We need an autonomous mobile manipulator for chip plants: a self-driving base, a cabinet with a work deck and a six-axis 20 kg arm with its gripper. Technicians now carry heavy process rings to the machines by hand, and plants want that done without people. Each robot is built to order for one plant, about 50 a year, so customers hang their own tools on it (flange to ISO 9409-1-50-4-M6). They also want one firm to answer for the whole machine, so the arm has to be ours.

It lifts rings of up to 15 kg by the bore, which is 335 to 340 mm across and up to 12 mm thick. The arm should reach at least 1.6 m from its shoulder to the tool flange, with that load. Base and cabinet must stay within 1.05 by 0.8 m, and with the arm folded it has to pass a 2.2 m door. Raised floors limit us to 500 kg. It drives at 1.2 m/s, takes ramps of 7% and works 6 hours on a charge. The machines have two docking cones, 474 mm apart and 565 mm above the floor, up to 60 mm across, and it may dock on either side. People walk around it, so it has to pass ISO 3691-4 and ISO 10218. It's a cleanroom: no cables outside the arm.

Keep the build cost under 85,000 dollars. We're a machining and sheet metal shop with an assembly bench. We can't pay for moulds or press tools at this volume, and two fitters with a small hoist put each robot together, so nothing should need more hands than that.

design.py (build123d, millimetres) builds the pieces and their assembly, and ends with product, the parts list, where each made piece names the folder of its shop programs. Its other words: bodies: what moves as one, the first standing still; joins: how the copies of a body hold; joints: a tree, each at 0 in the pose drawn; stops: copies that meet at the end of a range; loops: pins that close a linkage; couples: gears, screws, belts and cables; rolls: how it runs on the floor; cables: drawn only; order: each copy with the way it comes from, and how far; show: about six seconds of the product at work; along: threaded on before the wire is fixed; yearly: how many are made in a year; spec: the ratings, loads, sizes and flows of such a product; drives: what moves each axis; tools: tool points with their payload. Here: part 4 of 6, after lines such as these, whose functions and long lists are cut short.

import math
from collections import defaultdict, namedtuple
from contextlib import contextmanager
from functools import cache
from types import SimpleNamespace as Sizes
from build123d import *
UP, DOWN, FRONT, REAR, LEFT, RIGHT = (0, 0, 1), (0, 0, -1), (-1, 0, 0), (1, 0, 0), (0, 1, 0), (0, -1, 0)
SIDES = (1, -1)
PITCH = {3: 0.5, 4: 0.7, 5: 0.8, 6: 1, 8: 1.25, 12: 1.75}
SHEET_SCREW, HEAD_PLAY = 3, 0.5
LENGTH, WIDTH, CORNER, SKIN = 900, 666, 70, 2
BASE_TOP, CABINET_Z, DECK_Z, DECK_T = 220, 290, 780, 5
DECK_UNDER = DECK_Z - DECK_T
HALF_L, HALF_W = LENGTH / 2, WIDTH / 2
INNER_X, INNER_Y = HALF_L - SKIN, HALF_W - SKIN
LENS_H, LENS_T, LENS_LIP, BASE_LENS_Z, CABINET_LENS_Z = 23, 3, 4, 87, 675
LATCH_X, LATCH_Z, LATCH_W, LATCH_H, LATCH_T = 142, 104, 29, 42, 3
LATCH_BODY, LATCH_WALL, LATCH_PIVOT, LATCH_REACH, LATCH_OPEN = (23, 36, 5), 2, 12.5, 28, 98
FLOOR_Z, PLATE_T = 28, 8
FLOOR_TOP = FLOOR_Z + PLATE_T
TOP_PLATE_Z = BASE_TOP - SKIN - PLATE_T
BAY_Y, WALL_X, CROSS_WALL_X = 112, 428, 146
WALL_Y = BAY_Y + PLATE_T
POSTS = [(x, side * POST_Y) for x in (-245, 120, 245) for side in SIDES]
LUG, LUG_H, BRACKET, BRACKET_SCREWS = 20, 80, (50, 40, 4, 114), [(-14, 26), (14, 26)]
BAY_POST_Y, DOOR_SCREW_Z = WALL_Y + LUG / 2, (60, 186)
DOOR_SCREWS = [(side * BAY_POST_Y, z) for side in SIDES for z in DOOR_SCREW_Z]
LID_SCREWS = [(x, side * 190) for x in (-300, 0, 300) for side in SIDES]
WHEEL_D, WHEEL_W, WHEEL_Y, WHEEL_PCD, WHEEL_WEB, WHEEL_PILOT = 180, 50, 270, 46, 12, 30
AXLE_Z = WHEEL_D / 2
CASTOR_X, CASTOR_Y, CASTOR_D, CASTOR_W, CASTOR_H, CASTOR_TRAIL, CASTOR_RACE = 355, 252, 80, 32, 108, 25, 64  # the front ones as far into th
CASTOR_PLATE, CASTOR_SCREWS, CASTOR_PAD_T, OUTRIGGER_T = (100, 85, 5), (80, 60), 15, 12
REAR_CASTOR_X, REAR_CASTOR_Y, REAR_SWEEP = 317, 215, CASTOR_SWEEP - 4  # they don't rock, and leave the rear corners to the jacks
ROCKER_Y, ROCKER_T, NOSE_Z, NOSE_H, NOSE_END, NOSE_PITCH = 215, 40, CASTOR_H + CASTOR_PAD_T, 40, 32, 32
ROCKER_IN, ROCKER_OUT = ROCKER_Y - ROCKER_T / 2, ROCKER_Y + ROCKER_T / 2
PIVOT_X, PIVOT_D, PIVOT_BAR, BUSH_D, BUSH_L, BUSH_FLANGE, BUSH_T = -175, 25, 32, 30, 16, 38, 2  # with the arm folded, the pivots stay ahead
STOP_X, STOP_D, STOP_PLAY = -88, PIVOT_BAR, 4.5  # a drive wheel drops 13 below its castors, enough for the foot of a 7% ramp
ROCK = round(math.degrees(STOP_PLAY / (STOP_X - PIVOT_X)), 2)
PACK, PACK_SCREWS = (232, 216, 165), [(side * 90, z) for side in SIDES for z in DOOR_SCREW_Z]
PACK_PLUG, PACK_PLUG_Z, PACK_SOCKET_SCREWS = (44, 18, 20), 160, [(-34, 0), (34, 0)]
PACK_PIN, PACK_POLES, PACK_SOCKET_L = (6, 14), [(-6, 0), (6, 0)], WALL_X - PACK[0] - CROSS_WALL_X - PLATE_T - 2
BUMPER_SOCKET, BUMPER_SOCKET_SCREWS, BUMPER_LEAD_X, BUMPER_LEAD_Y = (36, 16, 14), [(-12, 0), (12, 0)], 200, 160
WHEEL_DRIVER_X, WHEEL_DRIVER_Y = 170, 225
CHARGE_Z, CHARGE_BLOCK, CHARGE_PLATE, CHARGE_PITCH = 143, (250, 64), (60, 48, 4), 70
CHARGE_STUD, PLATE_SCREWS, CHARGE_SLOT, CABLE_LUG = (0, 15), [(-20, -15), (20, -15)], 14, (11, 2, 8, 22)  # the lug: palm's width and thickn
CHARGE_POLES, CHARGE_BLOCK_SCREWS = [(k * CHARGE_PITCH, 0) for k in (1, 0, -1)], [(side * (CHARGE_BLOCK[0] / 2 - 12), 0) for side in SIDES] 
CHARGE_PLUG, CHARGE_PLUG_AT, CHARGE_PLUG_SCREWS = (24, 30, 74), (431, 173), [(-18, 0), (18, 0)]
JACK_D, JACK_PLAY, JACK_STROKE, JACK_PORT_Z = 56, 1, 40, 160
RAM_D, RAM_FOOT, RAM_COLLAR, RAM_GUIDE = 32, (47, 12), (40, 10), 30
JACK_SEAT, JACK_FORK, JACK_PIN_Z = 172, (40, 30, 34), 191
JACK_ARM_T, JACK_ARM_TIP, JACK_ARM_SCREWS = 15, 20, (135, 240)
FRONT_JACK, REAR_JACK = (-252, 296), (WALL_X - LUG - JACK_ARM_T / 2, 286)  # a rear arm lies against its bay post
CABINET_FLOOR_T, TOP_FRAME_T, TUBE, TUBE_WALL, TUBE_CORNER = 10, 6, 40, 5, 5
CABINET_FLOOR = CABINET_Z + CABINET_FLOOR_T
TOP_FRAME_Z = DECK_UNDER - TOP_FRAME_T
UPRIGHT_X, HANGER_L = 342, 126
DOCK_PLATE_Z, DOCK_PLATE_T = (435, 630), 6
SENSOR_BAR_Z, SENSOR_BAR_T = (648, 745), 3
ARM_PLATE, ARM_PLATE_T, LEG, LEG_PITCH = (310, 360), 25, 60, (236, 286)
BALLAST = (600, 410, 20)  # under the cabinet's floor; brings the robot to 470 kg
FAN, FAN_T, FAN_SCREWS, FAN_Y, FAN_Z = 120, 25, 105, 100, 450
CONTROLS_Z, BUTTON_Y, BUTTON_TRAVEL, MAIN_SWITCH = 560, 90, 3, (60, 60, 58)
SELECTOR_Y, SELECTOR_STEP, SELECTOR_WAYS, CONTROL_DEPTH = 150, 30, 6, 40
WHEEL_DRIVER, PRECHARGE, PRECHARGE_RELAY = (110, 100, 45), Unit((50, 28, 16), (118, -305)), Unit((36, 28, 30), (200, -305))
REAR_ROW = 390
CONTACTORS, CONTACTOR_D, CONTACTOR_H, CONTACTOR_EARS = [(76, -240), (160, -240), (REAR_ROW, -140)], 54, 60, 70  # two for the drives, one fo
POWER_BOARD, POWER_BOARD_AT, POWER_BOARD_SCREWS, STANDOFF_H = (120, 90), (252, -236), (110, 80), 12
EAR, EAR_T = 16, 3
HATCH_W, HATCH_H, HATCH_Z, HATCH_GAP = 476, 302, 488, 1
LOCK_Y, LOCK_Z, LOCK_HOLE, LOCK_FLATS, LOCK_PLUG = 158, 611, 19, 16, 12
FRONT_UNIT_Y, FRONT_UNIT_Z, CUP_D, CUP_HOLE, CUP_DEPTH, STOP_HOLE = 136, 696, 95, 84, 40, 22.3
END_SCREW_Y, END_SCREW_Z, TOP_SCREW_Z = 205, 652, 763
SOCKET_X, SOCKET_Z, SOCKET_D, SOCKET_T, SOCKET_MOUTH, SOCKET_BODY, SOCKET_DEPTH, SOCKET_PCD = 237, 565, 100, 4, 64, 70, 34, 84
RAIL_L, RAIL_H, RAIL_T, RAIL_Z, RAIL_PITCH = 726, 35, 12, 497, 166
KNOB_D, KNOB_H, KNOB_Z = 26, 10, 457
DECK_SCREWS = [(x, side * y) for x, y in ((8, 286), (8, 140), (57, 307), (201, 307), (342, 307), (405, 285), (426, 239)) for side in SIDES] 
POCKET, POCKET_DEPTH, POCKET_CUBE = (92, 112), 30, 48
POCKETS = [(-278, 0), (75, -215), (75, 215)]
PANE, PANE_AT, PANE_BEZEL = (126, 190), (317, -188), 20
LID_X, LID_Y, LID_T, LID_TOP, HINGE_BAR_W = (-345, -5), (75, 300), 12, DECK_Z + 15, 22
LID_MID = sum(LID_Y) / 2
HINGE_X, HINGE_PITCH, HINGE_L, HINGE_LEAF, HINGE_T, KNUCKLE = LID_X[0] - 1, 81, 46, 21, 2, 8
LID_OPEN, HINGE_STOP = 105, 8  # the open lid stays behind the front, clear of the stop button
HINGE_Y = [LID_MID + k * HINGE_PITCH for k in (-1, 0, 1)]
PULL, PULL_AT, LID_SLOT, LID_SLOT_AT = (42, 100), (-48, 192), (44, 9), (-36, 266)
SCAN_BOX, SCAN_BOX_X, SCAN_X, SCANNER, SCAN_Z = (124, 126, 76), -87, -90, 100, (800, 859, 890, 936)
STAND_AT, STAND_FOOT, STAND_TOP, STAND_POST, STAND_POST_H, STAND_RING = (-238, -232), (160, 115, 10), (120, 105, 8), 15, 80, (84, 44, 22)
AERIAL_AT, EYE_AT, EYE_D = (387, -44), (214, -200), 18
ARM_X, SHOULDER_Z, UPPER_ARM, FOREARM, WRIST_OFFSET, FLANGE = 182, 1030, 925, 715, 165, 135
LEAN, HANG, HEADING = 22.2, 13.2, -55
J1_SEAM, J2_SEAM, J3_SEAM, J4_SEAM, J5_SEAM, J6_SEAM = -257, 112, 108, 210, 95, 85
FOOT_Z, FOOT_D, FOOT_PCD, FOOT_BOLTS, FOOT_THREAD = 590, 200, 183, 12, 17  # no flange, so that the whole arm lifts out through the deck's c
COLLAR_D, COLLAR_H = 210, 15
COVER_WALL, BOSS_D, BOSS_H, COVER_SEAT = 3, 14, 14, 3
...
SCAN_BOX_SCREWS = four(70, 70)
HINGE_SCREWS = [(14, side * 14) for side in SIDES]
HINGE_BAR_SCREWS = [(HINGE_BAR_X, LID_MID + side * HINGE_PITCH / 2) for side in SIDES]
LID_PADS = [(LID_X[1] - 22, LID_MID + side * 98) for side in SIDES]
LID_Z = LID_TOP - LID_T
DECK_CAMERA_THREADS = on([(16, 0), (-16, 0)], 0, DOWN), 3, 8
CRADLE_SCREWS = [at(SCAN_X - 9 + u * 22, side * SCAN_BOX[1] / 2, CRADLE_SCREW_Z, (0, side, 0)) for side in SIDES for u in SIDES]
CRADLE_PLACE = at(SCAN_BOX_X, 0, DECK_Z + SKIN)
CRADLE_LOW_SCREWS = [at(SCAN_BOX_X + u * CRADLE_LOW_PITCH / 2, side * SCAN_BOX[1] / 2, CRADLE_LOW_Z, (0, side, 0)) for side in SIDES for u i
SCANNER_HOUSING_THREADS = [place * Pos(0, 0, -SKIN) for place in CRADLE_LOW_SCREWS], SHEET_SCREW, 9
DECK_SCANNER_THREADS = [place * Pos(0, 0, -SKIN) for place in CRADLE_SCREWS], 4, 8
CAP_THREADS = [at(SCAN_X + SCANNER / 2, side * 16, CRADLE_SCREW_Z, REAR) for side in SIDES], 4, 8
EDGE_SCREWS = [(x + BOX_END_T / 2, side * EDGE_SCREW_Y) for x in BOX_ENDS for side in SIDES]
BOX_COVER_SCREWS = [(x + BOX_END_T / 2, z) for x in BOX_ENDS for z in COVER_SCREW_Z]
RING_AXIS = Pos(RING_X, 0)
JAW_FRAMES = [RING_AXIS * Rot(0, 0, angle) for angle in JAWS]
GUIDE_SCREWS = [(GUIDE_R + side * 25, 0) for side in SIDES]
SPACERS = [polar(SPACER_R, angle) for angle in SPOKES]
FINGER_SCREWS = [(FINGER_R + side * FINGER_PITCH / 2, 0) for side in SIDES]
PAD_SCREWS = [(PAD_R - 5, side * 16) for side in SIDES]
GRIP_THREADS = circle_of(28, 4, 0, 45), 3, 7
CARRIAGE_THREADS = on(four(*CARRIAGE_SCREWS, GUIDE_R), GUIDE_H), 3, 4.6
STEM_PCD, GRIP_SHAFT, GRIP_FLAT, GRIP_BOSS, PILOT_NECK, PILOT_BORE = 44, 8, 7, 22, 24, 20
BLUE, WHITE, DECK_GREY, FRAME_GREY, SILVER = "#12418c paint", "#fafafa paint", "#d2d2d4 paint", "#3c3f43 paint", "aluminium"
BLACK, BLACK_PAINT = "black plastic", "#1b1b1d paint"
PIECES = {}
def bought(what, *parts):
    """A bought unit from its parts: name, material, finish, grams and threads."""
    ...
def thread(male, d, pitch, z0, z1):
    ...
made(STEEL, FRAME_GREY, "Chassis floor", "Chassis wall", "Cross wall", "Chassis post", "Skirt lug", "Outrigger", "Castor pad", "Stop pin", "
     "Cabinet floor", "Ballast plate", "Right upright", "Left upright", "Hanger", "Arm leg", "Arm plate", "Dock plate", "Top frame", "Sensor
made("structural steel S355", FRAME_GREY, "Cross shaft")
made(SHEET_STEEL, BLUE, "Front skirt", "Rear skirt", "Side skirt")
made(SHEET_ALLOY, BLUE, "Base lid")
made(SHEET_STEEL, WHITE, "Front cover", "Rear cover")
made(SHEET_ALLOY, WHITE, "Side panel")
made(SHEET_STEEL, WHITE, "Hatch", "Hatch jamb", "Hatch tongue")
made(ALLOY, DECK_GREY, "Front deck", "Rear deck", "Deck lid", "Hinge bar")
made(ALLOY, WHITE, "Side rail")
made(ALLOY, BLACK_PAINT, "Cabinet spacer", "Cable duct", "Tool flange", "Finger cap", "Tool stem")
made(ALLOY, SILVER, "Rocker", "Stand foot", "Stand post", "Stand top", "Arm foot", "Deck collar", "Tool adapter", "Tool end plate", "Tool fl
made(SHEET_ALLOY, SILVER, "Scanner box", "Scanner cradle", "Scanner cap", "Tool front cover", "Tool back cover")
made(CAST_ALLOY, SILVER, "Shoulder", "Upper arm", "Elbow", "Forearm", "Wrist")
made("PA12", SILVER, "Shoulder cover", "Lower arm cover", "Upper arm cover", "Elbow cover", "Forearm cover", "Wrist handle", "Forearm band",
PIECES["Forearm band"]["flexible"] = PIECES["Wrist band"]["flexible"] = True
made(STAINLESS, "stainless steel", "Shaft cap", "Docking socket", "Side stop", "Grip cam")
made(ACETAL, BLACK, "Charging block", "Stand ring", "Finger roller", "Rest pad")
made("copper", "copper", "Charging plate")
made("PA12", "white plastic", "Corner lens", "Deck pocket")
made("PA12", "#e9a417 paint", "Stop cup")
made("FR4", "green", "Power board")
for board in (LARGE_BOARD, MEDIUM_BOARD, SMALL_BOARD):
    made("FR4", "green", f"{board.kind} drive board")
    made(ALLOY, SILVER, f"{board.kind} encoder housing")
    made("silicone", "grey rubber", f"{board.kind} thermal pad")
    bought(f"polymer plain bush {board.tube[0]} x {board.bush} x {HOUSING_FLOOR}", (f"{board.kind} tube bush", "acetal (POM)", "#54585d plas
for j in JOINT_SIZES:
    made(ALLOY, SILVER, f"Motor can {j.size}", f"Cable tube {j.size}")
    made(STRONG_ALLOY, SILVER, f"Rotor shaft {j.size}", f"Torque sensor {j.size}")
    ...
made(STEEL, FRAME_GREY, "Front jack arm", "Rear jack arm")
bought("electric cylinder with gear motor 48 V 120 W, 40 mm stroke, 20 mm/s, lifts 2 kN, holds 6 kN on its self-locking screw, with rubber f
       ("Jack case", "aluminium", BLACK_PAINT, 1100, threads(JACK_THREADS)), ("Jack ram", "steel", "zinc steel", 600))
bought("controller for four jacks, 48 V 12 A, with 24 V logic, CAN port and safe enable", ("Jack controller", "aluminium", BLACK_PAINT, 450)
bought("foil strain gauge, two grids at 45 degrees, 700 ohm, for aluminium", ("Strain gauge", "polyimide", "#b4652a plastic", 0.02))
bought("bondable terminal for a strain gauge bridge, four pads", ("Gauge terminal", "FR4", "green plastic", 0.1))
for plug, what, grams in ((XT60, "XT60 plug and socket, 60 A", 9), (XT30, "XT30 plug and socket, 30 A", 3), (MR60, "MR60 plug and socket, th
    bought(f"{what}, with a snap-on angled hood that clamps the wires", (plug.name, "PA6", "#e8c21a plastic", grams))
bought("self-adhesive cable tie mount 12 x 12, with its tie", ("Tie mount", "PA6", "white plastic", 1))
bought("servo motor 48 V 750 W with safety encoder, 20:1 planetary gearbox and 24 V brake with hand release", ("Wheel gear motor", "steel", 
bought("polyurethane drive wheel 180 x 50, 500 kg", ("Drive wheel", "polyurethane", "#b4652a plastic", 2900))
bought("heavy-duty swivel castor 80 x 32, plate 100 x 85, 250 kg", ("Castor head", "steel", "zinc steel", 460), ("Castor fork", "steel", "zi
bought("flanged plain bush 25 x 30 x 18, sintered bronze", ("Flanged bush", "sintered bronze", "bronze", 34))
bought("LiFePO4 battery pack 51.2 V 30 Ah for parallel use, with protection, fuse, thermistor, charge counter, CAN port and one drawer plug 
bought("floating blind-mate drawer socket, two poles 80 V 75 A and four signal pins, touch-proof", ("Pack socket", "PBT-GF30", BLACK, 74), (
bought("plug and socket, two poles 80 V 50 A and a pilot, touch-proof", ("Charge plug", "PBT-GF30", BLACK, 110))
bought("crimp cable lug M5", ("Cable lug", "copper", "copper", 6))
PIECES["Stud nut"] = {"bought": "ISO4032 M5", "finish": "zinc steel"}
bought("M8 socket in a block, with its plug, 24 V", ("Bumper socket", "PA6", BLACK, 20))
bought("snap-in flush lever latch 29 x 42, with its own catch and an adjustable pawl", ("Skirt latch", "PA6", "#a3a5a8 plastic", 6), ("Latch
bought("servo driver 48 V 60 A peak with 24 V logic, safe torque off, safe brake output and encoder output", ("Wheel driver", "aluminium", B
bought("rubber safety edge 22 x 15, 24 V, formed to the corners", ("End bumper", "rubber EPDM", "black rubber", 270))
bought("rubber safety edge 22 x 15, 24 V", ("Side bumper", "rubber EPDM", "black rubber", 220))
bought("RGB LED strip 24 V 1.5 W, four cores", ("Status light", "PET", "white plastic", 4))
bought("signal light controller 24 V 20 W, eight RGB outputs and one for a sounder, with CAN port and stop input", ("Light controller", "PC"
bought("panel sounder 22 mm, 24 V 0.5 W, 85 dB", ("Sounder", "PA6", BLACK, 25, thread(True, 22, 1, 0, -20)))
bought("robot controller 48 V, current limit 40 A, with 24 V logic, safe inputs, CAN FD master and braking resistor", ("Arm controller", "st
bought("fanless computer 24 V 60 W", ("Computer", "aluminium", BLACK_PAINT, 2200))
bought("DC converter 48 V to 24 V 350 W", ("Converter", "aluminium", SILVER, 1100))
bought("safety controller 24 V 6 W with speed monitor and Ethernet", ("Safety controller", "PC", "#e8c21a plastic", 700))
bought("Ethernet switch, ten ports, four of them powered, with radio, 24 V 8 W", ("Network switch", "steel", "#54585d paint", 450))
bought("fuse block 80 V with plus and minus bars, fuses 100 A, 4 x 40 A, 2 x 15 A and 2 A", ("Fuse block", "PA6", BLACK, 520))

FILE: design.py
bought("battery isolator switch 80 V 100 A, for a 22 mm hole, lockable", ("Main switch", "PA6", BLACK, 240, thread(True, 22, 1, 12, 0)), ("Main switch key", "PA6", "#d4231b plastic", 8))
bought("push button 22 mm, two contacts, 60 V 1 A", ("Button body", "PA6", BLACK, 30, thread(True, 22, 1, 0, -20)), ("Button head", "PC", "#2a62c9 plastic", 3))
bought("key selector switch 22 mm with detents, off and six ways, 60 V 1 A", ("Joint selector", "PA6", BLACK, 45, thread(True, 22, 1, 0, -20)), ("Selector key", "zinc", "chrome", 22))
bought("LiFePO4 buffer battery 48 V 2 Ah with charger, protection, thermistor and 1 A output", ("Release battery", "ABS", "#25282c plastic", 1000))
bought("teach pendant socket for a 22 mm hole, 24 V, with bridging plug", ("Pendant socket", "zinc", "chrome", 70, thread(True, 22, 1, 0, -20)))
bought("DC relay 80 V 10 A, coil 24 V 1 W, with mirror contact", ("Precharge relay", "PA6", BLACK, 50))
bought("wirewound resistor in an aluminium case, 22 ohm 50 W", ("Precharge resistor", "aluminium", SILVER, 50))
bought("DC contactor 100 A, coil 24 V 2 W, with mirror contact", ("Contactor", "PA6", BLACK, 430))
bought("nylon spacer 6 x 3.2 x 12", ("Board spacer", "PA6", "white plastic", 0.3))
bought("safety laser scanner 24 V 5 W, 275 degrees", ("Corner scanner", "PC", BLACK, 800, threads(SCANNER_THREADS)))
bought("safety laser scanner 24 V 7 W, 275 degrees", ("Deck scanner housing", "aluminium", "#d9b520 paint", 700, threads(SCANNER_HOUSING_THREADS)), ("Deck scanner optics", "PC", "#26272a plastic", 450, threads(DECK_SCANNER_THREADS, CAP_THREADS)))
bought("depth camera 24 V 10 W", ("Depth camera", "aluminium", BLACK_PAINT, 520, threads(CAMERA_THREADS)))
bought("optical data port 24 V 2 W", ("Optical port", "PC", "#3d1626 plastic", 70, threads(WINDOW_THREADS)))
bought("fan 120 x 25, 24 V 3 W", ("Fan frame", "PBT-GF30", BLACK, 110, threads(FAN_THREADS)), ("Fan rotor", "PBT-GF30", BLACK, 60))
bought("touch screen 13.3 inch, 24 V 12 W", ("Touch screen", "glass", "#040405 plastic", 1300))
bought("cam lock 19 mm with two flats", ("Lock barrel", "zinc", "chrome", 30, thread(True, LOCK_HOLE, 1, 0, 1 - LOCK_BARREL)), ("Lock plug", "zinc", "chrome", 15), ("Lock cam", "steel", "zinc steel", 14))
bought("panel nut M19 x 1", ("Lock nut", "steel", "zinc steel", 4, thread(False, LOCK_HOLE, 1, -SKIN, -SKIN - 3)))
bought("emergency stop button 22 mm, latching, two break contacts, 24 V", ("Stop body", "PA6", BLACK, 25, thread(True, 22, 1, 0, -20)), ("Stop head", "PC", "#d4231b plastic", 14), ("Stop contacts", "PA6", "#54585d plastic", 22))
bought("panel nut M22 x 1", ("Stop nut", "PA6", BLACK, 2, thread(False, 22, 1, -CUP_FLOOR, -CUP_FLOOR - 6)))
bought("camera with ring light 24 V 4 W", ("Deck camera", "aluminium", "#8b8d90 paint", 110, threads(DECK_CAMERA_THREADS)))
bought("flush display 8 inch, 24 V 6 W", ("Deck display", "glass", "#55585b plastic", 520))
bought("reflex light sensor 24 V 1 W", ("Deck eye", "stainless steel", "stainless steel", 25))
bought("radio aerial 2.4 and 5 GHz", ("Aerial", "ASA", "#a3a5a8 plastic", 150, thread(True, 16, 1, 0, -16)))
bought("heat-set insert M3 x 3.5, knurl 5", ("Threaded insert", "brass", "brass", 0.3, thread(False, 3, 0.5, 0, -INSERT[1])))
bought("push-in grommet for a 20 mm hole", ("Grommet", "rubber EPDM", "black rubber", 2))
bought("panel nut M16 x 1", ("Aerial nut", "brass", "brass", 8, thread(False, 16, 1, -DECK_T, -DECK_T - 5)))
bought("torque hinge 46 x 42, 4 N m, with a stop at 105 degrees", ("Fixed hinge leaf", "stainless steel", "stainless steel", 28), ("Lid hinge leaf", "stainless steel", "stainless steel", 22))
bought("flush pull 100 x 42", ("Lid pull", "ABS", BLACK, 18))
bought("self-adhesive rubber pad 10 x 3", ("Lid pad", "rubber", "black rubber", 0.3))
bought("membrane key 24 V, self-adhesive", ("Guiding keypad", "PET", "#74777b plastic", 2))
bought("planetary gear motor 36 mm, 24 V 15 W, 139:1, with brake and encoder", ("Grip motor", "steel", "steel", 430, threads(GRIP_THREADS)), ("Grip motor shaft", "steel", "steel", 11))
bought("miniature profile rail guide 12 x 70", ("Guide rail", "steel", "steel", 42), ("Guide carriage", "steel", "steel", 34, threads(CARRIAGE_THREADS)))
bought("steel feeler pin M4", ("Probe", "steel", "blackened steel", 36, thread(True, 4, PITCH[4], 7, 0)))
bought("barrel vision sensor M24, 24 V 2 W", ("Tool camera", "stainless steel", "stainless steel", 120, thread(True, PORT_D, 1.5, 0, -26)))
bought("panel nut M24 x 1.5", ("Tool camera nut", "stainless steel", "stainless steel", 10, thread(False, PORT_D, 1.5, -BOX_COVER_T, -BOX_COVER_T - 4)))
bought("gripper driver 48 V to 24 V, 2 A, with terminated CAN port and three sensor ports", ("Tool amplifier", "PC", "#2c2d30 plastic", 30))
bought("RFID reader 24 V 1 W", ("Tag reader", "PC", BLACK, 35))


# ---------------------------------------------------------------- Putting it together

PLACES, BODIES, JOINS, ORDER, JOINTS, COUPLES, DRIVES, STOPS = defaultdict(list), defaultdict(list), [], [], [], [], [], []
BENCHES = [ORDER]


def copies(piece, places, body="chassis"):
    """New copies of a piece on a body, by name."""
    places = places if isinstance(places, list) else [places]
    names = [f"{piece}-{len(PLACES[piece]) + k + 1}" for k in range(len(places))]
    PLACES[piece] += places
    BODIES[body] += names
    return names


def step(names, way=UP, travel=100, **more):
    BENCHES[-1].append({"put": names, **(more or {"from": way, "travel": travel})})
    return names


def put(piece, places, body="chassis", way=None, travel=100, to=(), by=None):
    """Fits copies, each along its own axis unless a way is given, and joins them to what is named."""
    places = places if isinstance(places, list) else [places]
    names, ways = copies(piece, places, body), defaultdict(list)
    for name, place in zip(names, places):
        ways[way or way_of(place)].append(name)
    for side, batch in ways.items():
        step(batch, side, travel)
    JOINS.extend([name, other, by] for name in names for other in to)
    return names


def screws(m, length, places, body="chassis", head="Cap", shaft=5, path=None):
    """Every screw goes in with medium threadlocker, which is not listed as a join"""
    name = f"{head} screw M{m}x{length}"
    standard, grade, finish = {"Cap": ("ISO4762", " 12.9", "zinc steel"), "Flush": ("ISO10642", "", "stainless steel"), "Set": ("ISO4026", "", "blackened steel")}[head]
    PIECES[name] = {"bought": f"{standard} M{m}x{length}{grade}", "finish": finish}
    return step(copies(name, places, body), path=path) if path else put(name, places, body, travel=length + shaft)


def flush_screws(m, length, places, body="chassis"):
    return screws(m, length, places, body, "Flush")


def dowels(d, length, places, body, way, to):
    name = f"Dowel {d}x{length}"
    PIECES[name] = {"bought": f"ISO2338 {d}x{length}", "finish": "steel"}
    return put(name, places, body, way, length + 5, to, "press")


def raised(places, z):
    return [place * Pos(0, 0, z) for place in places]


def against(way):
    return tuple(-v + 0 for v in way)


@contextmanager
def group(name, way=UP, travel=100, **more):
    """What is put inside is built on a bench, and then fitted as one."""
    BENCHES.append([])
    yield
    steps = BENCHES.pop()
    BENCHES[-1].append({"group": name, "steps": steps})
    step(["@" + name], way, travel, **more)


def hinge(name, fixed, moving, place, **more):
    JOINTS.append({"name": name, "type": "hinge", "on": fixed, "moves": moving, "at": point_of(place), "axis": way_of(place), **more})


def lenses(end, z, cover):
    for corner in CORNERS[1:3]:
        place, inward = end * Pos(0, 0, z) * corner, way_of(end * corner * at(way=(-1, -1, 0)))
        put("Status light", place, way=inward, travel=30, by="glue", to=put("Corner lens", place, way=inward, travel=30, to=cover, by="glue"))


def pad_place(x, y):
    return at(x, y, CASTOR_H) * Rot(0, 0, 0 if y > 0 else 180)


def rib_place(x, side, thickness):
    return at(x) * Rot(0, 0, 90 - 90 * side) * at(-thickness / 2, 0, 0, REAR)


def build_chassis():
    floor = put("Chassis floor", at(z=FLOOR_Z))
    walls = put("Chassis wall", [at(0, WALL_Y, 0, RIGHT), at(0, -BAY_Y, 0, RIGHT)], way=UP, travel=200, to=floor, by="weld")
    put("Cross wall", [end * at(CROSS_WALL_X, 0, 0, REAR) for end in BOTH_ENDS], way=UP, travel=200, to=floor + walls, by="weld")
    put("Skirt lug", LUG_PLACES, to=floor, by="weld")
    put("Cross shaft", at(PIVOT_X, 0, AXLE_Z, LEFT), travel=WIDTH, to=walls, by="weld")
    put("Stop pin", at(STOP_X, 0, AXLE_Z, LEFT), travel=WIDTH, to=walls, by="weld")
    for side, wall in zip(SIDES, walls):
        posts = put("Chassis post", on([point for point in POSTS if point[1] * side > 0], FLOOR_TOP), travel=200, to=floor + [wall], by="weld")
        rib = put("Outrigger", rib_place(REAR_CASTOR_X, side, OUTRIGGER_T), way=UP, travel=200, to=floor + [wall], by="weld")
        put("Castor pad", pad_place(REAR_CASTOR_X, side * REAR_CASTOR_Y), way=(0, side, 0), to=rib, by="weld")
        put("Front jack arm", rib_place(FRONT_JACK[0], side, JACK_ARM_T), way=UP, travel=200, to=floor + posts[:1], by="weld")
        bay_posts = put("Bay post", on([(u * (WALL_X - LUG / 2), side * BAY_POST_Y) for u in SIDES], FLOOR_TOP), travel=200, to=floor + [wall], by="weld")
        put("Rear jack arm", rib_place(REAR_JACK[0], side, JACK_ARM_T), way=UP, travel=200, to=floor + [wall] + bay_posts[:1], by="weld")


def build_castor(name, x, y, body):
    place = at(x, y, CASTOR_H)
    step(copies("Castor head", place, body) + copies("Castor fork", place, f"{name} fork") + copies("Castor wheel", place, f"{name} wheel"), DOWN, 150)
    screws(8, 16, within(place, on(four(*CASTOR_SCREWS), -CASTOR_PLATE[2], DOWN)), body)
    hinge(f"{name} swivel", body, f"{name} fork", place)
    hinge(f"{name} wheel", f"{name} fork", f"{name} wheel", place * at(*CASTOR_AXLE, LEFT))


def build_running_gear(name, side):
    out, rocker, wheel = (0, side, 0), f"{name} rocker", f"{name} wheel"
    drive, end = at(0, side * ROCKER_IN, AXLE_Z, out), at(PIVOT_X, side * SHAFT_END, AXLE_Z, out)
    with group(rocker, out, 330):
        arm = put("Rocker", at(0, side * ROCKER_Y, 0, RIGHT), rocker)
        put("Castor pad", pad_place(-CASTOR_X, side * CASTOR_Y), rocker, DOWN)
        screws(8, 50, within(pad_place(-CASTOR_X, side * CASTOR_Y), on(NOSE_SCREWS, CASTOR_PAD_T + NOSE_H)), rocker)
        put("Flanged bush", [at(PIVOT_X, side * ROCKER_OUT, AXLE_Z, out), at(PIVOT_X, side * ROCKER_IN, AXLE_Z, against(out))], rocker, travel=25, to=arm, by="press")
        motor = step(copies("Wheel gear motor", drive, rocker) + copies("Wheel hub", drive, wheel), against(out), 70)
        screws(6, 50, within(drive, raised(GEAR_THREADS[0], ROCKER_T)), rocker)
    put("Shaft cap", end, travel=20)
    screws(8, 20, [end * Pos(0, 0, 4)])
    step(copies("Drive wheel", drive * Pos(0, 0, HUB_FACE), wheel), out, 100)
    screws(6, 20, within(drive, raised(HUB_THREADS[0], WHEEL_WEB)), wheel)
    hinge(rocker, "chassis", rocker, at(PIVOT_X, side * ROCKER_Y, AXLE_Z, LEFT), range=[-ROCK, ROCK], holds_by="load")  # the floor sets it, between the sides of the stop pin's hole
    hinge(wheel, rocker, wheel, at(0, side * WHEEL_Y, AXLE_Z, LEFT))
    DRIVES.append({"joint": wheel, "by": motor, "rated": 44, "peak": 130, "speed": 900, "brake": True})
    build_castor(f"{name} front castor", -CASTOR_X, side * CASTOR_Y, rocker)
    build_castor(f"{name} rear castor", REAR_CASTOR_X, side * REAR_CASTOR_Y, "chassis")


def build_jack(name, x, y):
    """It goes up through the floor and hangs on one screw, which is driven from the middle of the base."""
    place = at(x, y) * Rot(0, 0, 0 if x < 0 else 180)
    unit = step(copies("Jack case", place) + copies("Jack ram", place, name), DOWN, 200)
    screws(8, JACK_FORK[0], [place * at(JACK_FORK[0] / 2, 0, JACK_PIN_Z, REAR)])
    JOINTS.append({"name": name, "type": "slide", "on": "chassis", "moves": name, "at": (x, y, RAM_TOP - JACK_STROKE - RAM_GUIDE / 2), "axis": DOWN, "range": [0, JACK_STROKE]})
    STOPS.extend({"joint": name, "at": end, "between": unit} for end in (0, JACK_STROKE))
    DRIVES.append({"joint": name, "by": unit, "rated": 2000, "peak": 2500, "speed": 20, "brake": True})


def build_charging_plates(charger):
    """Each plate gets its lead on the bench: a flush screw is the stud for the lug."""
    put("Charging block", charger)
    flush_screws(5, 20, within(charger, on(CHARGE_BLOCK_SCREWS, CHARGE_BLOCK_T)))
    for k, plate in enumerate(within(charger, on(CHARGE_POLES, CHARGE_BLOCK_T)), 1):
        stud = plate * Pos(*CHARGE_STUD)
        with group(f"charging plate {k}", REAR, 30):
            put("Charging plate", plate)
            flush_screws(5, 12, raised([stud], CHARGE_PLATE[2]))
            put("Cable lug", stud, way=FRONT, travel=20)
            put("Stud nut", stud * at(z=-CABLE_LUG[1], way=DOWN), travel=20)
    flush_screws(4, 12, within(charger, on(CHARGE_SCREWS, CHARGE_BLOCK_T + CHARGE_PLATE[2])))

def build_base():
    build_chassis()
    build_running_gear("left", 1)
    build_running_gear("right", -1)
    for name, (x, y) in JACKS.items():
        build_jack(name, x, y)
    put("Charge plug", CHARGE_PLUG_PLACE, travel=200)
    screws(5, 10, within(CHARGE_PLUG_PLACE, on(CHARGE_PLUG_SCREWS, EAR_T)))
    put("Latch bracket", BRACKET_PLACES)
    screws(5, 10, [place * hole for place in BRACKET_PLACES for hole in on(BRACKET_SCREWS, BRACKET[2])])
    put("Bumper socket", BUMPER_SOCKETS)
    screws(4, 20, [place * hole for place in BUMPER_SOCKETS for hole in on(BUMPER_SOCKET_SCREWS, BUMPER_SOCKET[2])])
    for end, name in zip(BOTH_ENDS, ("front drawer", "rear drawer")):
        door, socket = end * HALF_TURN * at(WALL_X, 0, 0, REAR), end * HALF_TURN * at(CROSS_WALL_X + PLATE_T, 0, PACK_PLUG_Z, REAR)
        step(copies("Pack socket", socket) + copies("Pack contact", within(socket, on(PACK_POLES, 0))) + copies("Pack signal pin", within(socket, on(PACK_SIGNALS, 0))), way_of(socket))
        screws(5, 12, within(socket, on(PACK_SOCKET_SCREWS, 4)))
        with group(name, way_of(door), PACK[0] + 60):
            put("Battery pack", end * at(-WALL_X, 0, FLOOR_TOP))
            put("Bay door", door)
            screws(6, 16, within(door, on(PACK_SCREWS, PLATE_T)))
            if end is HALF_TURN:
                build_charging_plates(door * Pos(0, CHARGE_Z, PLATE_T))
        screws(6, 20, within(door, on(DOOR_SCREWS, PLATE_T)))
    for side in SIDES:
        put("Wheel driver", at(WHEEL_DRIVER_X, side * WHEEL_DRIVER_Y, FLOOR_TOP), travel=200)
        screws(5, 10, on(ear_screws(WHEEL_DRIVER, WHEEL_DRIVER_X, side * WHEEL_DRIVER_Y), FLOOR_TOP + EAR_T))
    for end, name in zip(BOTH_ENDS, ("Front skirt", "Rear skirt")):
        ahead, beside = way_of(end * at(way=FRONT)), way_of(end * at(way=RIGHT))
        with group(name.lower(), ahead, 150):
            skirt = put(name, end)
            lenses(end, BASE_LENS_Z, skirt)
            put("End bumper", end, way=ahead, travel=150, to=skirt, by="glue")
        flush_screws(SHEET_SCREW, 10, within(end, SKIRT_SCREWS))
        latches = {f"skirt latch {len(PLACES['Skirt latch']) + k}": end * at(side * LATCH_X, -HALF_W, LATCH_Z, RIGHT) for k, side in enumerate(SIDES, 1)}
        with group(f"flank beside the {name.lower()}", beside):
            skirt = put("Side skirt", end * at(0, -INNER_Y, 0, RIGHT))
            put("Side bumper", end, way=beside, by="glue", to=skirt)
            for latch, place in latches.items():
                unit = step(copies("Skirt latch", place) + copies("Latch lever", place, latch), beside, 20)
                JOINS.append([unit[0], *skirt, "snap"])
                hinge(latch, "chassis", latch, place * LATCH_AXIS, range=[0, LATCH_OPEN], holds_by=unit)
        for latch, place in latches.items():
            step(copies("Latch pawl", place, latch), path=[tuple(Vector(beside) * -10), (0, 0, 150)])
    top = put("Chassis top", at(z=TOP_PLATE_Z))
    flush_screws(6, 20, on(JACK_ARM_TOPS, BASE_TOP - SKIN))
    put("Base lid", at(z=BASE_TOP - SKIN))
    flush_screws(SHEET_SCREW, 10, on(LID_SCREWS, BASE_TOP))
    put("Cabinet spacer", on(POSTS, BASE_TOP - SKIN))
    put("Cable duct", at(z=BASE_TOP - SKIN), to=top, by="glue")


def build_cabinet_frame():
    with group("cabinet frame", UP, 100):
        floor = put("Cabinet floor", at(z=CABINET_Z))
        put("Ballast plate", at(z=CABINET_Z - BALLAST[2]), way=DOWN, to=floor, by="weld")
        legs = put("Arm leg", on(four(*LEG_PITCH, ARM_X), CABINET_FLOOR), to=floor, by="weld")
        put("Arm plate", at(ARM_X, 0, FOOT_Z - ARM_PLATE_T), to=legs, by="weld")
        posts = []
        for end in BOTH_ENDS:
            pair = [put(name, end * at(hand * UPRIGHT_X, TUBE / 2 - INNER_Y, CABINET_FLOOR), to=floor, by="weld")[0] for name, hand in (("Right upright", 1), ("Left upright", -1))]
            put("Dock plate", end * at(0, DOCK_PLATE_T - INNER_Y, 0, RIGHT), to=pair, by="weld")
            posts += pair
        top = put("Top frame", at(z=TOP_FRAME_Z), to=posts, by="weld")
        hung = TOP_FRAME_Z - HANGER_L
        hangers = put("Hanger", [end * at(TUBE / 2 - INNER_X, side * END_SCREW_Y, hung) * Rot(0, 0, -90) for end in BOTH_ENDS for side in SIDES], way=DOWN, travel=20, to=top, by="weld")
        for end in BOTH_ENDS:
            put("Hanger", end * at(0, TUBE / 2 - INNER_Y, hung), way=way_of(end * at(way=RIGHT)), to=top, by="weld")
        put("Sensor bar", at(SENSOR_BAR_X, 0, 0, REAR), way=DOWN, travel=120, to=hangers[:2], by="weld")
        for place in SCANNER_PLACES:
            put("Corner scanner", place, way=DOWN)
            for hole in raised(SCANNER_THREADS[0], CABINET_FLOOR_T):
                screws(5, 16, [place * hole])
    screws(12, 110, on(POSTS, CABINET_FLOOR))


def build_electrics():
    for x, y in CONTACTORS:
        put("Contactor", at(x, y, CABINET_FLOOR), way=REAR if x == REAR_ROW else RIGHT, travel=160)
    screws(5, 12, on(CONTACTOR_SCREWS, CABINET_FLOOR + EAR_T))
    for name, unit in UNITS.items():
        x, y = unit.at
        step(copies(name, at(x, y, CABINET_FLOOR)), path=[(0, 0, 15), (160, 0, 0) if x == REAR_ROW else (0, math.copysign(220, y), 0) if y else (-400, 0, 0)])
        for ear in on(ear_screws(unit.size, x, y), CABINET_FLOOR + EAR_T):
            screws(5, 12, [ear])
    posts = on(four(*POWER_BOARD_SCREWS, *POWER_BOARD_AT), CABINET_FLOOR)
    put("Board spacer", posts, travel=30)
    put("Power board", at(*POWER_BOARD_AT, CABINET_FLOOR + STANDOFF_H), travel=60)
    screws(3, 20, raised(posts, STANDOFF_H + BOARD_T))
    put("Depth camera", CAMERA_PLACE)
    put("Optical port", WINDOW_PLACE)
    screws(4, 10, raised(SENSOR_BAR_SCREWS, SENSOR_BAR_T))


HINGE_AXIS = at(HINGE_X, LID_MID, LID_TOP + KNUCKLE / 2 + 0.1, RIGHT)


def build_deck():
    for name, side in (("Front deck", -1), ("Rear deck", 1)):
        with group(name.lower()):
            deck = put(name, at(z=DECK_UNDER))
            for x, y in (point for point in POCKETS if point[0] * side > 0):
                camera = at(x, y, DECK_UNDER - POCKET_DEPTH)
                put("Deck pocket", at(x, y, DECK_UNDER), way=DOWN, to=deck, by="glue")
                put("Deck camera", camera)
                screws(3, 10, within(camera, raised(DECK_CAMERA_THREADS[0], 3)))
            if side > 0:
                put("Deck display", at(*PANE_AT, DECK_UNDER), way=DOWN, to=deck, by="glue")
                put("Deck eye", at(*EYE_AT, DECK_Z), to=deck, by="glue")
                put("Deck collar", at(ARM_X, 0, DECK_Z), to=deck, by="glue")
                put("Aerial", at(*AERIAL_AT, DECK_Z))
                put("Aerial nut", at(*AERIAL_AT, DECK_Z), way=DOWN)
        flush_screws(4, 10, on([(side * x, y) for x, y in DECK_SCREWS], DECK_Z))
    put("Lid pad", on(LID_PADS, DECK_Z), to=["Front deck-1"], by="glue")
    put("Hinge bar", at(z=DECK_Z))
    flush_screws(5, 20, on(HINGE_BAR_SCREWS, LID_TOP))
    put("Lid pull", at(*PULL_AT, LID_TOP), "lid", by="glue", to=put("Deck lid", at(z=LID_Z), "lid"))
    for y in HINGE_Y:
        leaves = step(copies("Fixed hinge leaf", at(HINGE_X, y, LID_TOP)) + copies("Lid hinge leaf", at(HINGE_X, y, LID_TOP), "lid"))
    for side, body in zip(SIDES, ("lid", "chassis")):
        flush_screws(SHEET_SCREW, 10, on([(HINGE_X + side * x, y0 + y) for y0 in HINGE_Y for x, y in HINGE_SCREWS], LID_TOP + HINGE_T), body)
    hinge("lid", "chassis", "lid", HINGE_AXIS, range=[0, LID_OPEN], holds_by=leaves)
    STOPS.append({"joint": "lid", "at": LID_OPEN, "between": leaves})
    put("Grommet", at(SCAN_X, 0, DECK_Z), travel=20, to=["Front deck-1"], by="snap")
    put("Scanner box", at(SCAN_BOX_X, 0, DECK_Z) * Rot(0, 0, 90))
    put("Scanner cradle", CRADLE_PLACE)
    screws(5, 10, within(CRADLE_PLACE, on(SCAN_BOX_SCREWS, SKIN)))
    with group("deck scanner"):
        step(copies("Deck scanner housing", at()) + copies("Deck scanner optics", at()))
        put("Scanner cap", at(), way=REAR)
        screws(4, 8, raised(CAP_THREADS[0], SKIN))
    screws(4, 8, CRADLE_SCREWS)
    flush_screws(SHEET_SCREW, 8, CRADLE_LOW_SCREWS)
    stand, top = at(*STAND_AT, DECK_Z), STAND_FOOT[2] + STAND_POST_H + STAND_TOP[2]
    with group("stand"):
        put("Stand foot", stand)
        put("Stand post", within(stand, on(STAND_POSTS, STAND_FOOT[2])))
        flush_screws(5, 20, within(stand, on(STAND_POSTS, 0, DOWN)))
    flush_screws(5, 16, within(stand, on(STAND_SCREWS, STAND_FOOT[2])))
    put("Stand top", stand * at(z=top - STAND_TOP[2]))
    flush_screws(5, 20, within(stand, on(STAND_POSTS, top)))
    put("Stand ring", stand * at(z=top))
    flush_screws(4, 30, within(stand, circle_of(STAND_RING_PCD, 4, top + STAND_RING[2])))


CUP_PLACES = {"front stop": at(-HALF_L, FRONT_UNIT_Y, FRONT_UNIT_Z, FRONT), "rear stop": at(HALF_L, 0, FRONT_UNIT_Z, REAR)}
STOP_PLACES = {name: cup * Pos(0, 0, CUP_FLOOR - CUP_DEPTH) for name, cup in CUP_PLACES.items()}
FAN_PLACES = [HALF_TURN * at(-INNER_X, side * FAN_Y, FAN_Z, REAR) for side in SIDES]
STOP_TRAVEL = 5
MAIN_SWITCH_PLACE = at(HALF_L, 0, CONTROLS_Z, REAR)
BUTTON_PLACES = {name: at(HALF_L, side * BUTTON_Y, CONTROLS_Z, REAR) for name, side in zip(("reset button", "release button"), SIDES)}


SELECTOR_PLACE, PENDANT_PLACE, SOUNDER_PLACE = at(HALF_L, -SELECTOR_Y, CONTROLS_Z, REAR), at(HALF_L, SELECTOR_Y, CONTROLS_Z, REAR), at(HALF_L, 0, FAN_Z, REAR)


def build_stop(name, cover):
    place = STOP_PLACES[name]
    out, inward = way_of(place), against(way_of(place))
    put("Stop cup", CUP_PLACES[name], to=cover, by="glue")
    button = step(copies("Stop body", place) + copies("Stop head", place, name), out)
    put("Stop nut", place, way=inward)
    put("Stop contacts", place, way=inward)
    JOINTS.append({"name": name, "type": "slide", "on": "chassis", "moves": name, "at": point_of(place), "axis": inward, "range": [0, STOP_TRAVEL], "holds_by": button})
    STOPS.append({"joint": name, "at": STOP_TRAVEL, "between": button})


def build_controls():
    """Main switch, reset button, brake release button with its joint selector, pendant socket and sounder in the rear cover"""
    switch = step(copies("Main switch", MAIN_SWITCH_PLACE) + copies("Main switch key", MAIN_SWITCH_PLACE, "main switch"), FRONT)
    put("Stop nut", MAIN_SWITCH_PLACE * at(z=-CUP_FLOOR, way=DOWN), way=REAR)
    hinge("main switch", "chassis", "main switch", MAIN_SWITCH_PLACE, range=[0, 90], holds_by=switch)
    for name, place in BUTTON_PLACES.items():
        button = step(copies("Button body", place) + copies("Button head", place, name), REAR)
        JOINTS.append({"name": name, "type": "slide", "on": "chassis", "moves": name, "at": point_of(place), "axis": FRONT, "range": [0, BUTTON_TRAVEL], "holds_by": button})
        STOPS.append({"joint": name, "at": BUTTON_TRAVEL, "between": button})
    selector = step(copies("Joint selector", SELECTOR_PLACE) + copies("Selector key", SELECTOR_PLACE, "joint selector"), REAR)
    hinge("joint selector", "chassis", "joint selector", SELECTOR_PLACE, range=[0, SELECTOR_WAYS * SELECTOR_STEP], holds_by=selector)
    put("Pendant socket", PENDANT_PLACE)
    put("Sounder", SOUNDER_PLACE)
    put("Stop nut", raised([*BUTTON_PLACES.values(), SELECTOR_PLACE, PENDANT_PLACE, SOUNDER_PLACE], CUP_FLOOR - SKIN), way=FRONT)


def build_covers():
    sill, locks = HATCH_Z - HATCH_H / 2, [at(-HALF_L, side * LOCK_Y, LOCK_Z, FRONT) for side in SIDES]
    with group("front cover", FRONT, 160):
        cover = put("Front cover", at())
        put("Hatch jamb", [at(-INNER_X, side * HATCH_W / 2, HATCH_Z, REAR) for side in SIDES], to=cover, by="weld")
        lenses(at(), CABINET_LENS_Z, cover)
        with group("hatch", turn={"at": (-INNER_X, 0, sill), "axis": LEFT, "angle": -15}, path=[(-8, 0, 30), (-80, 0, 0)]):
            door = put("Hatch", at(-HALF_L, 0, HATCH_Z, REAR))
            put("Hatch tongue", at(-INNER_X, 0, sill + 6, REAR), to=door, by="weld")
            put("Touch screen", at(-INNER_X, 0, HATCH_Z, REAR), to=door, by="glue")
            for k, place in enumerate(locks, 1):
                unit = step(copies("Lock barrel", place) + copies("Lock plug", place, f"lock {k}"), FRONT)
                hinge(f"lock {k}", "chassis", f"lock {k}", place, range=[0, 90], holds_by=unit)
            put("Lock nut", locks, way=REAR)
        for k, place in enumerate(locks, 1):
            put("Lock cam", place, f"lock {k}", REAR)  # a quarter turn of both keys frees the hatch, which tips out and lifts off with its tongue
        build_stop("front stop", cover)
    with group("rear cover", REAR, 160):
        cover = put("Rear cover", HALF_TURN)
        lenses(HALF_TURN, CABINET_LENS_Z, cover)
        build_stop("rear stop", cover)
        for k, place in enumerate(FAN_PLACES, 1):
            fan = step(copies("Fan frame", place) + copies("Fan rotor", place, f"fan {k}"), FRONT)
            flush_screws(SHEET_SCREW, 12, within(place, raised(FAN_THREADS[0], SKIN)))
            hinge(f"fan {k}", "chassis", f"fan {k}", place * Pos(0, 0, FAN_T / 2))
        build_controls()
    for end in BOTH_ENDS:
        flank = end * at(0, -HALF_W, 0, RIGHT)
        flush_screws(SHEET_SCREW, 8, within(end, END_SCREWS))
        put("Docking socket", within(flank, on([(side * SOCKET_X, SOCKET_Z) for side in SIDES], 0)))
        flush_screws(5, 12, within(flank, on(SOCKET_SCREWS, SOCKET_T)))
        put("Side stop", within(flank, on(KNOBS, 0)))
        screws(5, 12, within(flank, on(KNOBS, KNOB_H - 5)))
        put("Side panel", flank * Pos(0, 0, -SKIN))
        flush_screws(SHEET_SCREW, 8, within(flank, on(PANEL_SCREWS, 0)))
        put("Side rail", flank * Pos(0, RAIL_Z))
        flush_screws(5, 20, within(flank, on(RAIL_SCREWS, RAIL_T)))


FOOT_FRAME, SHOULDER_FRAME = Pos(ARM_X, 0, FOOT_Z), Pos(ARM_X, 0, SHOULDER_Z)
UPPER_ARM_FRAME = SHOULDER_FRAME * Rot(0, -LEAN, 0)
FOLD = LEAN + HANG - 180
ELBOW_FRAME = UPPER_ARM_FRAME * Pos(0, 0, UPPER_ARM) * Rot(0, FOLD, 0)
ALONG_FOREARM, ALONG_TOOL = Plane(ELBOW_FRAME).z_dir, Vector(*polar(1, HEADING))
ACROSS_WRIST = ALONG_FOREARM.cross(ALONG_TOOL).normalized()
ROLL, PITCH_ANGLE = Vector(LEFT).get_signed_angle(ACROSS_WRIST, ALONG_FOREARM), ALONG_FOREARM.get_angle(ALONG_TOOL)
FOREARM_FRAME = ELBOW_FRAME * Pos(0, 0, J4_SEAM) * Rot(0, 0, ROLL)
WRIST_FRAME = FOREARM_FRAME * Pos(0, WRIST_OFFSET, WRIST_Z) * Rot(0, PITCH_ANGLE, 0)
TWIST = ACROSS_WRIST.get_signed_angle(Vector(UP), ALONG_TOOL)
FLANGE_FRAME = WRIST_FRAME * Rot(0, 0, TWIST)
TOOL_FRAME = FLANGE_FRAME * Pos(0, 0, FLANGE) * at(way=REAR).inverse()

Axle = namedtuple("Axle", "name case output seat_frame seat socket_frame socket pose limit speed")
J1 = Axle("J1", "chassis", "shoulder", FOOT_FRAME, FOOT_SEAT, SHOULDER_FRAME, SHOULDER_LINK.sockets[0], 0, 360, 100)
J2 = Axle("J2", "shoulder", "upper arm", SHOULDER_FRAME, SHOULDER_LINK.seats[0], UPPER_ARM_FRAME, UPPER_ARM_LINK.sockets[0], -LEAN, 125, 80)
J3 = Axle("J3", "elbow", "upper arm", ELBOW_FRAME, ELBOW_LINK.seats[0], UPPER_ARM_FRAME, UPPER_ARM_LINK.sockets[1], FOLD, 160, 100)
J4 = Axle("J4", "elbow", "forearm", ELBOW_FRAME, ELBOW_LINK.seats[1], FOREARM_FRAME, FOREARM_LINK.sockets[0], ROLL, 360, 180)
J5 = Axle("J5", "forearm", "wrist", FOREARM_FRAME, FOREARM_LINK.seats[0], WRIST_FRAME, WRIST_LINK.sockets[0], PITCH_ANGLE, 360, 180)
J6 = Axle("J6", "wrist", "tool", WRIST_FRAME, WRIST_LINK.seats[0], FLANGE_FRAME, FLANGE_SOCKET, TWIST, 360, 180)


def case_place(axle):
    return axle.seat_frame * axle.seat.place


def output_place(axle):
    return axle.socket_frame * axle.socket.place * Pos(0, 0, -axle.seat.j.out_z)


def board_place(axle):
    return case_place(axle) * at(z=axle.seat.j.board_z, way=DOWN)


def plug_place(axle, name):
    return board_place(axle) * Pos(0, 0, BOARD_T) * socket_place(axle.seat.j.board, name)


def build_encoder(axle):
    """Both scales stop on shoulders and are held by set screws, which are tightened before the housing goes over them."""
    j, case, out, board = axle.seat.j, case_place(axle), output_place(axle), axle.seat.j.board
    behind, floor, spinning = against(way_of(case)), board_place(axle) * Pos(0, 0, -PAD_T), f"{axle.name} rotor"
    put(f"Motor scale {j.size}", case, spinning, behind, 30)
    screws(*SET_SCREW, within(case, raised(motor_scale_threads(j)[0], SET_SCREW[1] - SCALE_RIM - FLAT)), spinning, "Set")
    put(f"Encoder reader {j.size}", case, axle.case, behind, 30)
    flush_screws(3, 8, within(case, reader_places(board, j.brake_end - READER_FLANGE)), axle.case)
    put(f"Output scale {j.size}", out, axle.output, behind, 30)
    screws(*SET_SCREW, within(out, raised(output_scale_threads(j)[0], SET_SCREW[1] - SCALE_RIM - 1.02)), axle.output, "Set")
    with group(f"{axle.name} encoder housing", behind, 30):
        put(f"{board.kind} tube bush", floor, axle.case, behind, 10, put(f"{board.kind} encoder housing", floor, axle.case), "press")
    put(f"{board.kind} thermal pad", floor, axle.case, behind, 10)
    with group(f"{axle.name} drive", behind, 30):
        card = put(f"{board.kind} drive board", board_place(axle), axle.case)
        for name, plug in plugs_of(board).items():
            put(plug.name, plug_place(axle, name), axle.case, behind, 10, card, "solder")
    screws(3, 30, within(case, post_places(board, j.board_z - BOARD_T)), axle.case)


def build_joint(axle, link):
    """Builds a cartridge and fits it into its link, with its seal and the dowel that clocks it."""
    j, case, out, spinning = axle.seat.j, case_place(axle), output_place(axle), f"{axle.name} rotor"
    ahead, behind, size = way_of(case), against(way_of(case)), j.size
    bearing = case * Pos(0, 0, j.bearing_z)
    dowels(*j.pin[:2], within(case, pin_place(j.flange, PIN_PROUD - j.pin[1])), axle.case, ahead, link)
    with group(f"{axle.name} cartridge", ahead, 60 + j.out_z - j.board_z):
        reducer = step(copies(f"Wave generator {size}", case, spinning) + copies(f"Reducer output {size}", out, axle.output) + copies(f"Reducer housing {size}", case, axle.case), ahead)
        shaft = put(f"Rotor shaft {size}", case, spinning, behind)
        magnets = put(f"Rotor {size}", case, spinning, behind, to=shaft, by="glue")
        screws(*j.input[2:], within(case, input_places(j, j.stack_end)), spinning)
        with group(f"{axle.name} motor", behind, 140):
            can = put(f"Motor can {size}", case, axle.case)
            coils = step(copies(f"Stator {size}", case, axle.case) + copies(f"End winding {size}", [case * at(z=j.stack_top), case * at(z=j.stack_end, way=DOWN)], axle.case), ahead, 110)
        rings = step(copies(f"Outer ring {size}", bearing, axle.case) + copies(f"Inner ring {size}", bearing, spinning), behind, 50)
        step(copies(f"Brake body {size}", case, axle.case) + copies(f"Brake disc {size}", case, spinning), behind, 40)
        screws(*j.brake_screw, within(case, brake_places(j, j.can_end - BRAKE_GRIP)), axle.case)
        put(f"Cable tube {size}", out, axle.output, ahead, j.out_z - j.board_z + 10, reducer[1:2], "glue")
        build_encoder(axle)
    screws(*j.flange[2:], within(case, flange_places(j, j.ft)), axle.case)
    put(f"Joint seal {size}", case, axle.case, travel=30, to=link, by="press")
    JOINS.extend([[coils[0], *can, "glue"], [rings[0], *can, "press"], [rings[1], *shaft, "glue"]])
    carried = axle is J3  # this cartridge rides in the link that it moves
    hinge(axle.name, *((axle.output, axle.case) if carried else (axle.case, axle.output)), case * Pos(0, 0, j.out_z), range=[round(side * axle.limit - axle.pose, 1) for side in (-1, 1)])
    hinge(spinning, axle.case, spinning, case * Pos(0, 0, j.stack_top))
    COUPLES.append({"follows": spinning, "drive": axle.name, "ratio": j.ratio if carried else -j.ratio, "between": reducer[:2], "unit": True})
    DRIVES.append({"joint": axle.name, "by": coils[:1] + magnets, "rated": j.rated, "peak": j.peak, "speed": axle.speed, "brake": True})


def add_sensor(axle, way):
    """A torque sensor with its gauges, bonded and calibrated on the bench. Dowel and bush are pressed into the bare hub first; the dowel slips into the reducer's output."""
    j, out = axle.seat.j, output_place(axle)
    with group(f"{axle.name} sensor", way, 40):
        sensor = put(f"Torque sensor {j.size}", out, axle.output)
        dowels(j.pin[0], j.pin[2], within(out, pin_place(j.output, j.out_z - j.pin[2] / 2)), axle.output, against(way_of(out)), sensor)
        put(f"{j.board.kind} tube bush", out * Pos(0, 0, j.sensor_top), axle.output, None, 10, sensor, "press")
        put("Strain gauge", within(out, gauge_places(j)), axle.output, None, 10, sensor, "glue")
        put("Gauge terminal", out * terminal_place(j), axle.output, None, 10, sensor, "glue")


def pin_rim(axle, link):
    j, out = axle.seat.j, output_place(axle)
    dowels(j.pin[0], j.pin[2], within(out, pin_place(j.link, j.sensor_top - j.pin[2] / 2)), axle.output, against(way_of(out)), link)


def screw_hub(axle):
    j = axle.seat.j
    way_in = {"path": [(0, 0, 280), (0, -20, 0), (0, 0, 100)]} if axle is J1 else {"shaft": WRIST_Z + 45 if axle is J4 else 130}
    screws(*j.output[2:], within(output_place(axle), output_places(j, j.sensor_top)), axle.output, **way_in)


def tie_place(axle):
    """On the upper arm's ring behind a sensor, on the side toward the other joint."""
    j, toward = axle.seat.j, 1 if axle is J2 else -1
    y, z = axle.socket.place.position.Y + socket_depth(j), axle.socket.place.position.Z + toward * (j.link[0] / 2 + 2)
    return axle.socket_frame * at(0, y, z, LEFT) * Rot(0, 0, 90)


def add_link(name, axle, *others):
    """A link has its sensors screwed on along their axes; it goes onto the reducer, and the hub's screws are driven through its cover's opening."""
    with group(name.lower(), way_of(case_place(axle)), 60):
        link = put(name, axle.socket_frame, axle.output)
        for each in (axle, *others):
            j, out = each.seat.j, output_place(each)
            pin_rim(each, link)
            add_sensor(each, against(way_of(out)))
            screws(*j.link[2:], within(out, rim_places(j, rim_seat(j))), each.output)
            if others:
                put("Tie mount", tie_place(each), each.output, None, 10, link, "glue")
    screw_hub(axle)
    return link

def build_arm():
    build_joint(J1, put("Arm foot", FOOT_FRAME))
    build_joint(J2, add_link("Shoulder", J1))
    add_link("Upper arm", J2, J3)
    with group("elbow", RIGHT, 60):
        elbow = put("Elbow", ELBOW_FRAME, "elbow")
        build_joint(J3, elbow)
        build_joint(J4, elbow)
    screw_hub(J3)
    forearm = add_link("Forearm", J4)
    build_joint(J5, forearm)
    wrist = add_link("Wrist", J5)
    build_joint(J6, wrist)
    add_sensor(J6, way_of(FLANGE_FRAME))
    screw_hub(J6)
    with group("tool flange", way_of(FLANGE_FRAME), 60):
        flange = put("Tool flange", FLANGE_FRAME, "tool")
        pin_rim(J6, flange)
    screws(SIZE_20.link[2], TOOL_FLANGE_SCREW, within(FLANGE_FRAME, tool_flange_places(FLANGE - FLANGE_RECESS)), "tool")
    put("Guiding keypad", FLANGE_FRAME * HALF_TURN, "tool", way_of(FLANGE_FRAME * at(way=FRONT)), 20, flange, "glue")
    for name, axle, link in (("Forearm band", J4, forearm), ("Wrist band", J5, wrist)):
        JOINS.append(step(copies(name, axle.socket_frame * axle.socket.place, axle.output), in_place="opened") + link + ["glue"])
    with group("handle", against(way_of(WRIST_FRAME)), 140):
        handle = put("Wrist handle", WRIST_FRAME, "wrist")
        put("Threaded insert", within(WRIST_FRAME, HANDLE_INSERTS), "wrist", None, 10, handle, "press")  # knurled and melted in
    flush_screws(3, 12, within(WRIST_FRAME, HANDLE_SCREWS), "wrist")
    for name, cover, frame, body in (("Shoulder cover", SHOULDER_COVER, SHOULDER_FRAME, "shoulder"), ("Lower arm cover", LOWER_COVER, UPPER_ARM_FRAME, "upper arm"), ("Upper arm cover", UPPER_COVER, UPPER_ARM_FRAME, "upper arm"),
                                     ("Elbow cover", ELBOW_COVER, ELBOW_FRAME, "elbow"), ("Forearm cover", FOREARM_COVER, FOREARM_FRAME, "forearm")):
        seam = frame * cover_plane(cover).location
        put(name, seam * COVER_SEAM.inverse(), body, way_of(seam), 60)
        screws(3, 8, within(seam, cover_screws(cover, COVER_SEAT)), body, shaft=60)


def mount_arm():
    """The arm is built and calibrated on a bench, lowered through the deck's collar onto two dowels, and screwed down from under the arm plate."""
    dowels(8, 20, within(FOOT_FRAME, on(FOOT_DOWELS, -12)), "chassis", UP, ["Arm plate-1"])
    with group("arm", UP, DECK_Z + COLLAR_H - FOOT_Z + 20):
        build_arm()
    screws(8, 40, within(FOOT_FRAME, foot_bolts(-ARM_PLATE_T)))


RING_FRAME = TOOL_FRAME * RING_AXIS
COVER_FACE = TOOL_FRAME * at(0, -BOX_W / 2 - BOX_COVER_T, 0, RIGHT)
END_FACE = TOOL_FRAME * at(BOX_L, 0, 0, REAR)
LOOPS = []


def jaw_travel(turn):
    """How far the slanted slots push the jaws out when the cam turns."""
    return PIN_R * math.cos(math.radians(SLOT_ANGLE)) / math.cos(math.radians(SLOT_ANGLE - turn)) - PIN_R


def build_jaw(name, frame):
    finger, top = frame * at(FINGER_R, 0, JAW_Z + JAW_T), way_of(frame)
    step(copies("Guide rail", frame * at(z=STAR_TOP), "tool") + copies("Guide carriage", frame * at(z=STAR_TOP), name), top, 40)
    screws(3, 10, within(frame, on(GUIDE_SCREWS, STAR_TOP + 3.5)), "tool")
    with group(name, top, 40):
        jaw = put("Jaw", frame * at(z=JAW_Z), name)
        dowels(PIN_D, 14, frame * at(PIN_R, 0, JAW_Z + JAW_T - 14), name, top, jaw)
        put("Finger block", finger * Pos(-FINGER_PITCH / 2, 0), name)
        put("Finger roller", finger * Pos(FINGER_PITCH / 2, 0), name)  # the screw clamps it: it grips and doesn't roll
        put("Finger cap", finger * Pos(0, 0, FINGER_H), name)
        flush_screws(4, 60, within(frame, on(FINGER_SCREWS, JAW_Z, DOWN)), name)
    flush_screws(3, 10, within(frame * at(z=STAR_TOP), raised(CARRIAGE_THREADS[0], JAW_T)), name)
    pin = frame * at(PIN_R, 0, CAM_Z + CAM_T / 2)
    JOINTS.append({"name": name, "type": "slide", "on": "tool", "moves": name, "at": point_of(frame * at(GUIDE_R, 0, STAR_TOP + 5)), "axis": way_of(frame * at(way=REAR)), "range": sorted(round(jaw_travel(turn), 2) for turn in CAM_TURN)})
    LOOPS.append({"between": ["grip cam", name], "type": "slot", "at": point_of(pin), "axis": top, "along": way_of(frame * Rot(0, 0, 90 - SLOT_ANGLE) * at(way=REAR))})


def build_tool():
    ahead, adapter, motor_face = way_of(END_FACE), TOOL_FRAME * at(way=REAR), RING_FRAME * at(z=BOX_Z[1])
    dowels(ISO_DOWEL, 20, adapter * at(0, ISO_PCD / 2, -10), "tool", ahead, ["Tool flange-1"])
    with group("tool adapter", ahead):
        put("Pilot bush", adapter, "tool", against(ahead), 20, put("Tool adapter", adapter, "tool"), "glue")
    screws(6, 25, within(adapter, circle_of(ISO_PCD, 4, BOX_END_T, 45)), "tool")
    with group("jaw carrier", UP, 160):
        put("Jaw carrier", TOOL_FRAME * at(z=BOX_Z[1]), "tool")
        motor = step(copies("Grip motor", motor_face, "tool") + copies("Grip motor shaft", motor_face, "grip cam"), DOWN)
        flush_screws(3, 14, within(motor_face, raised(GRIP_THREADS[0], STAR_T)), "tool")
    put("Tag reader", END_FACE * Pos(*TAG_READER_AT), "tool", by="glue", to=put("Tool end plate", END_FACE * Pos(0, 0, -BOX_END_T), "tool"))
    flush_screws(5, 16, within(TOOL_FRAME, on(EDGE_SCREWS, STAR_TOP)), "tool")
    put("Grip cam", RING_FRAME * at(z=CAM_Z), "grip cam", to=motor[1:], by="glue")
    for k, frame in enumerate(JAW_FRAMES, 1):
        build_jaw(f"jaw {k}", TOOL_FRAME * frame)
    put("Ring spacer", within(RING_FRAME, on(SPACERS, STAR_TOP)), "tool")
    put("Tool ring", RING_FRAME * at(z=RING_Z), "tool")
    flush_screws(5, 35, within(RING_FRAME, on(SPACERS, RING_Z + RING_T)), "tool")
    pads = [RING_FRAME * Rot(0, 0, angle) * at(z=RING_Z + RING_T) for angle in JAWS]
    put("Rest pad", pads, "tool")
    flush_screws(4, 14, [pad * place for pad in pads for place in on(PAD_SCREWS, PAD[2])], "tool")
    under = BOX_Z[0] - BOX_FLOOR_T
    put("Tool floor", TOOL_FRAME * at(z=under), "tool", DOWN, 30)
    flush_screws(5, 16, within(TOOL_FRAME, on(EDGE_SCREWS, under, DOWN)), "tool")
    put("Tool stem", RING_FRAME * at(z=under), "tool", DOWN, 20)
    screws(4, 14, within(RING_FRAME, circle_of(STEM_PCD, 3, under - STEM_FLANGE[1], 60, DOWN)), "tool", shaft=100)
    with group("tool cover", way_of(COVER_FACE), 45):
        put("Tool amplifier", COVER_FACE * Pos(*AMPLIFIER_AT), "tool", by="glue", to=put("Tool front cover", COVER_FACE * Pos(0, 0, -BOX_COVER_T), "tool"))
        put("Tool camera", COVER_FACE * Pos(*PORT_AT), "tool")
        put("Tool camera nut", COVER_FACE * Pos(*PORT_AT), "tool", against(way_of(COVER_FACE)))
    put("Tool back cover", TOOL_FRAME * at(0, BOX_W / 2 + BOX_COVER_T, 0, RIGHT), "tool", against(way_of(COVER_FACE)), 30)
    screws(3, 8, [TOOL_FRAME * at(x, side * (BOX_W / 2 + BOX_COVER_T), z, (0, side, 0)) for side in SIDES for x, z in BOX_COVER_SCREWS], "tool")
    put("Probe", TOOL_FRAME * JAW_FRAMES[1] * at(PROBE_R, 0, BOX_Z[1]), "tool", DOWN, 20)
    hinge("grip", "tool", "grip cam", RING_FRAME * at(z=CAM_Z), range=list(CAM_TURN))
    DRIVES.append({"joint": "grip", "by": motor, "rated": 3, "peak": 6, "speed": 180, "brake": True})


build_base()
build_cabinet_frame()
build_electrics()
build_deck()
mount_arm()
build_tool()
build_covers()
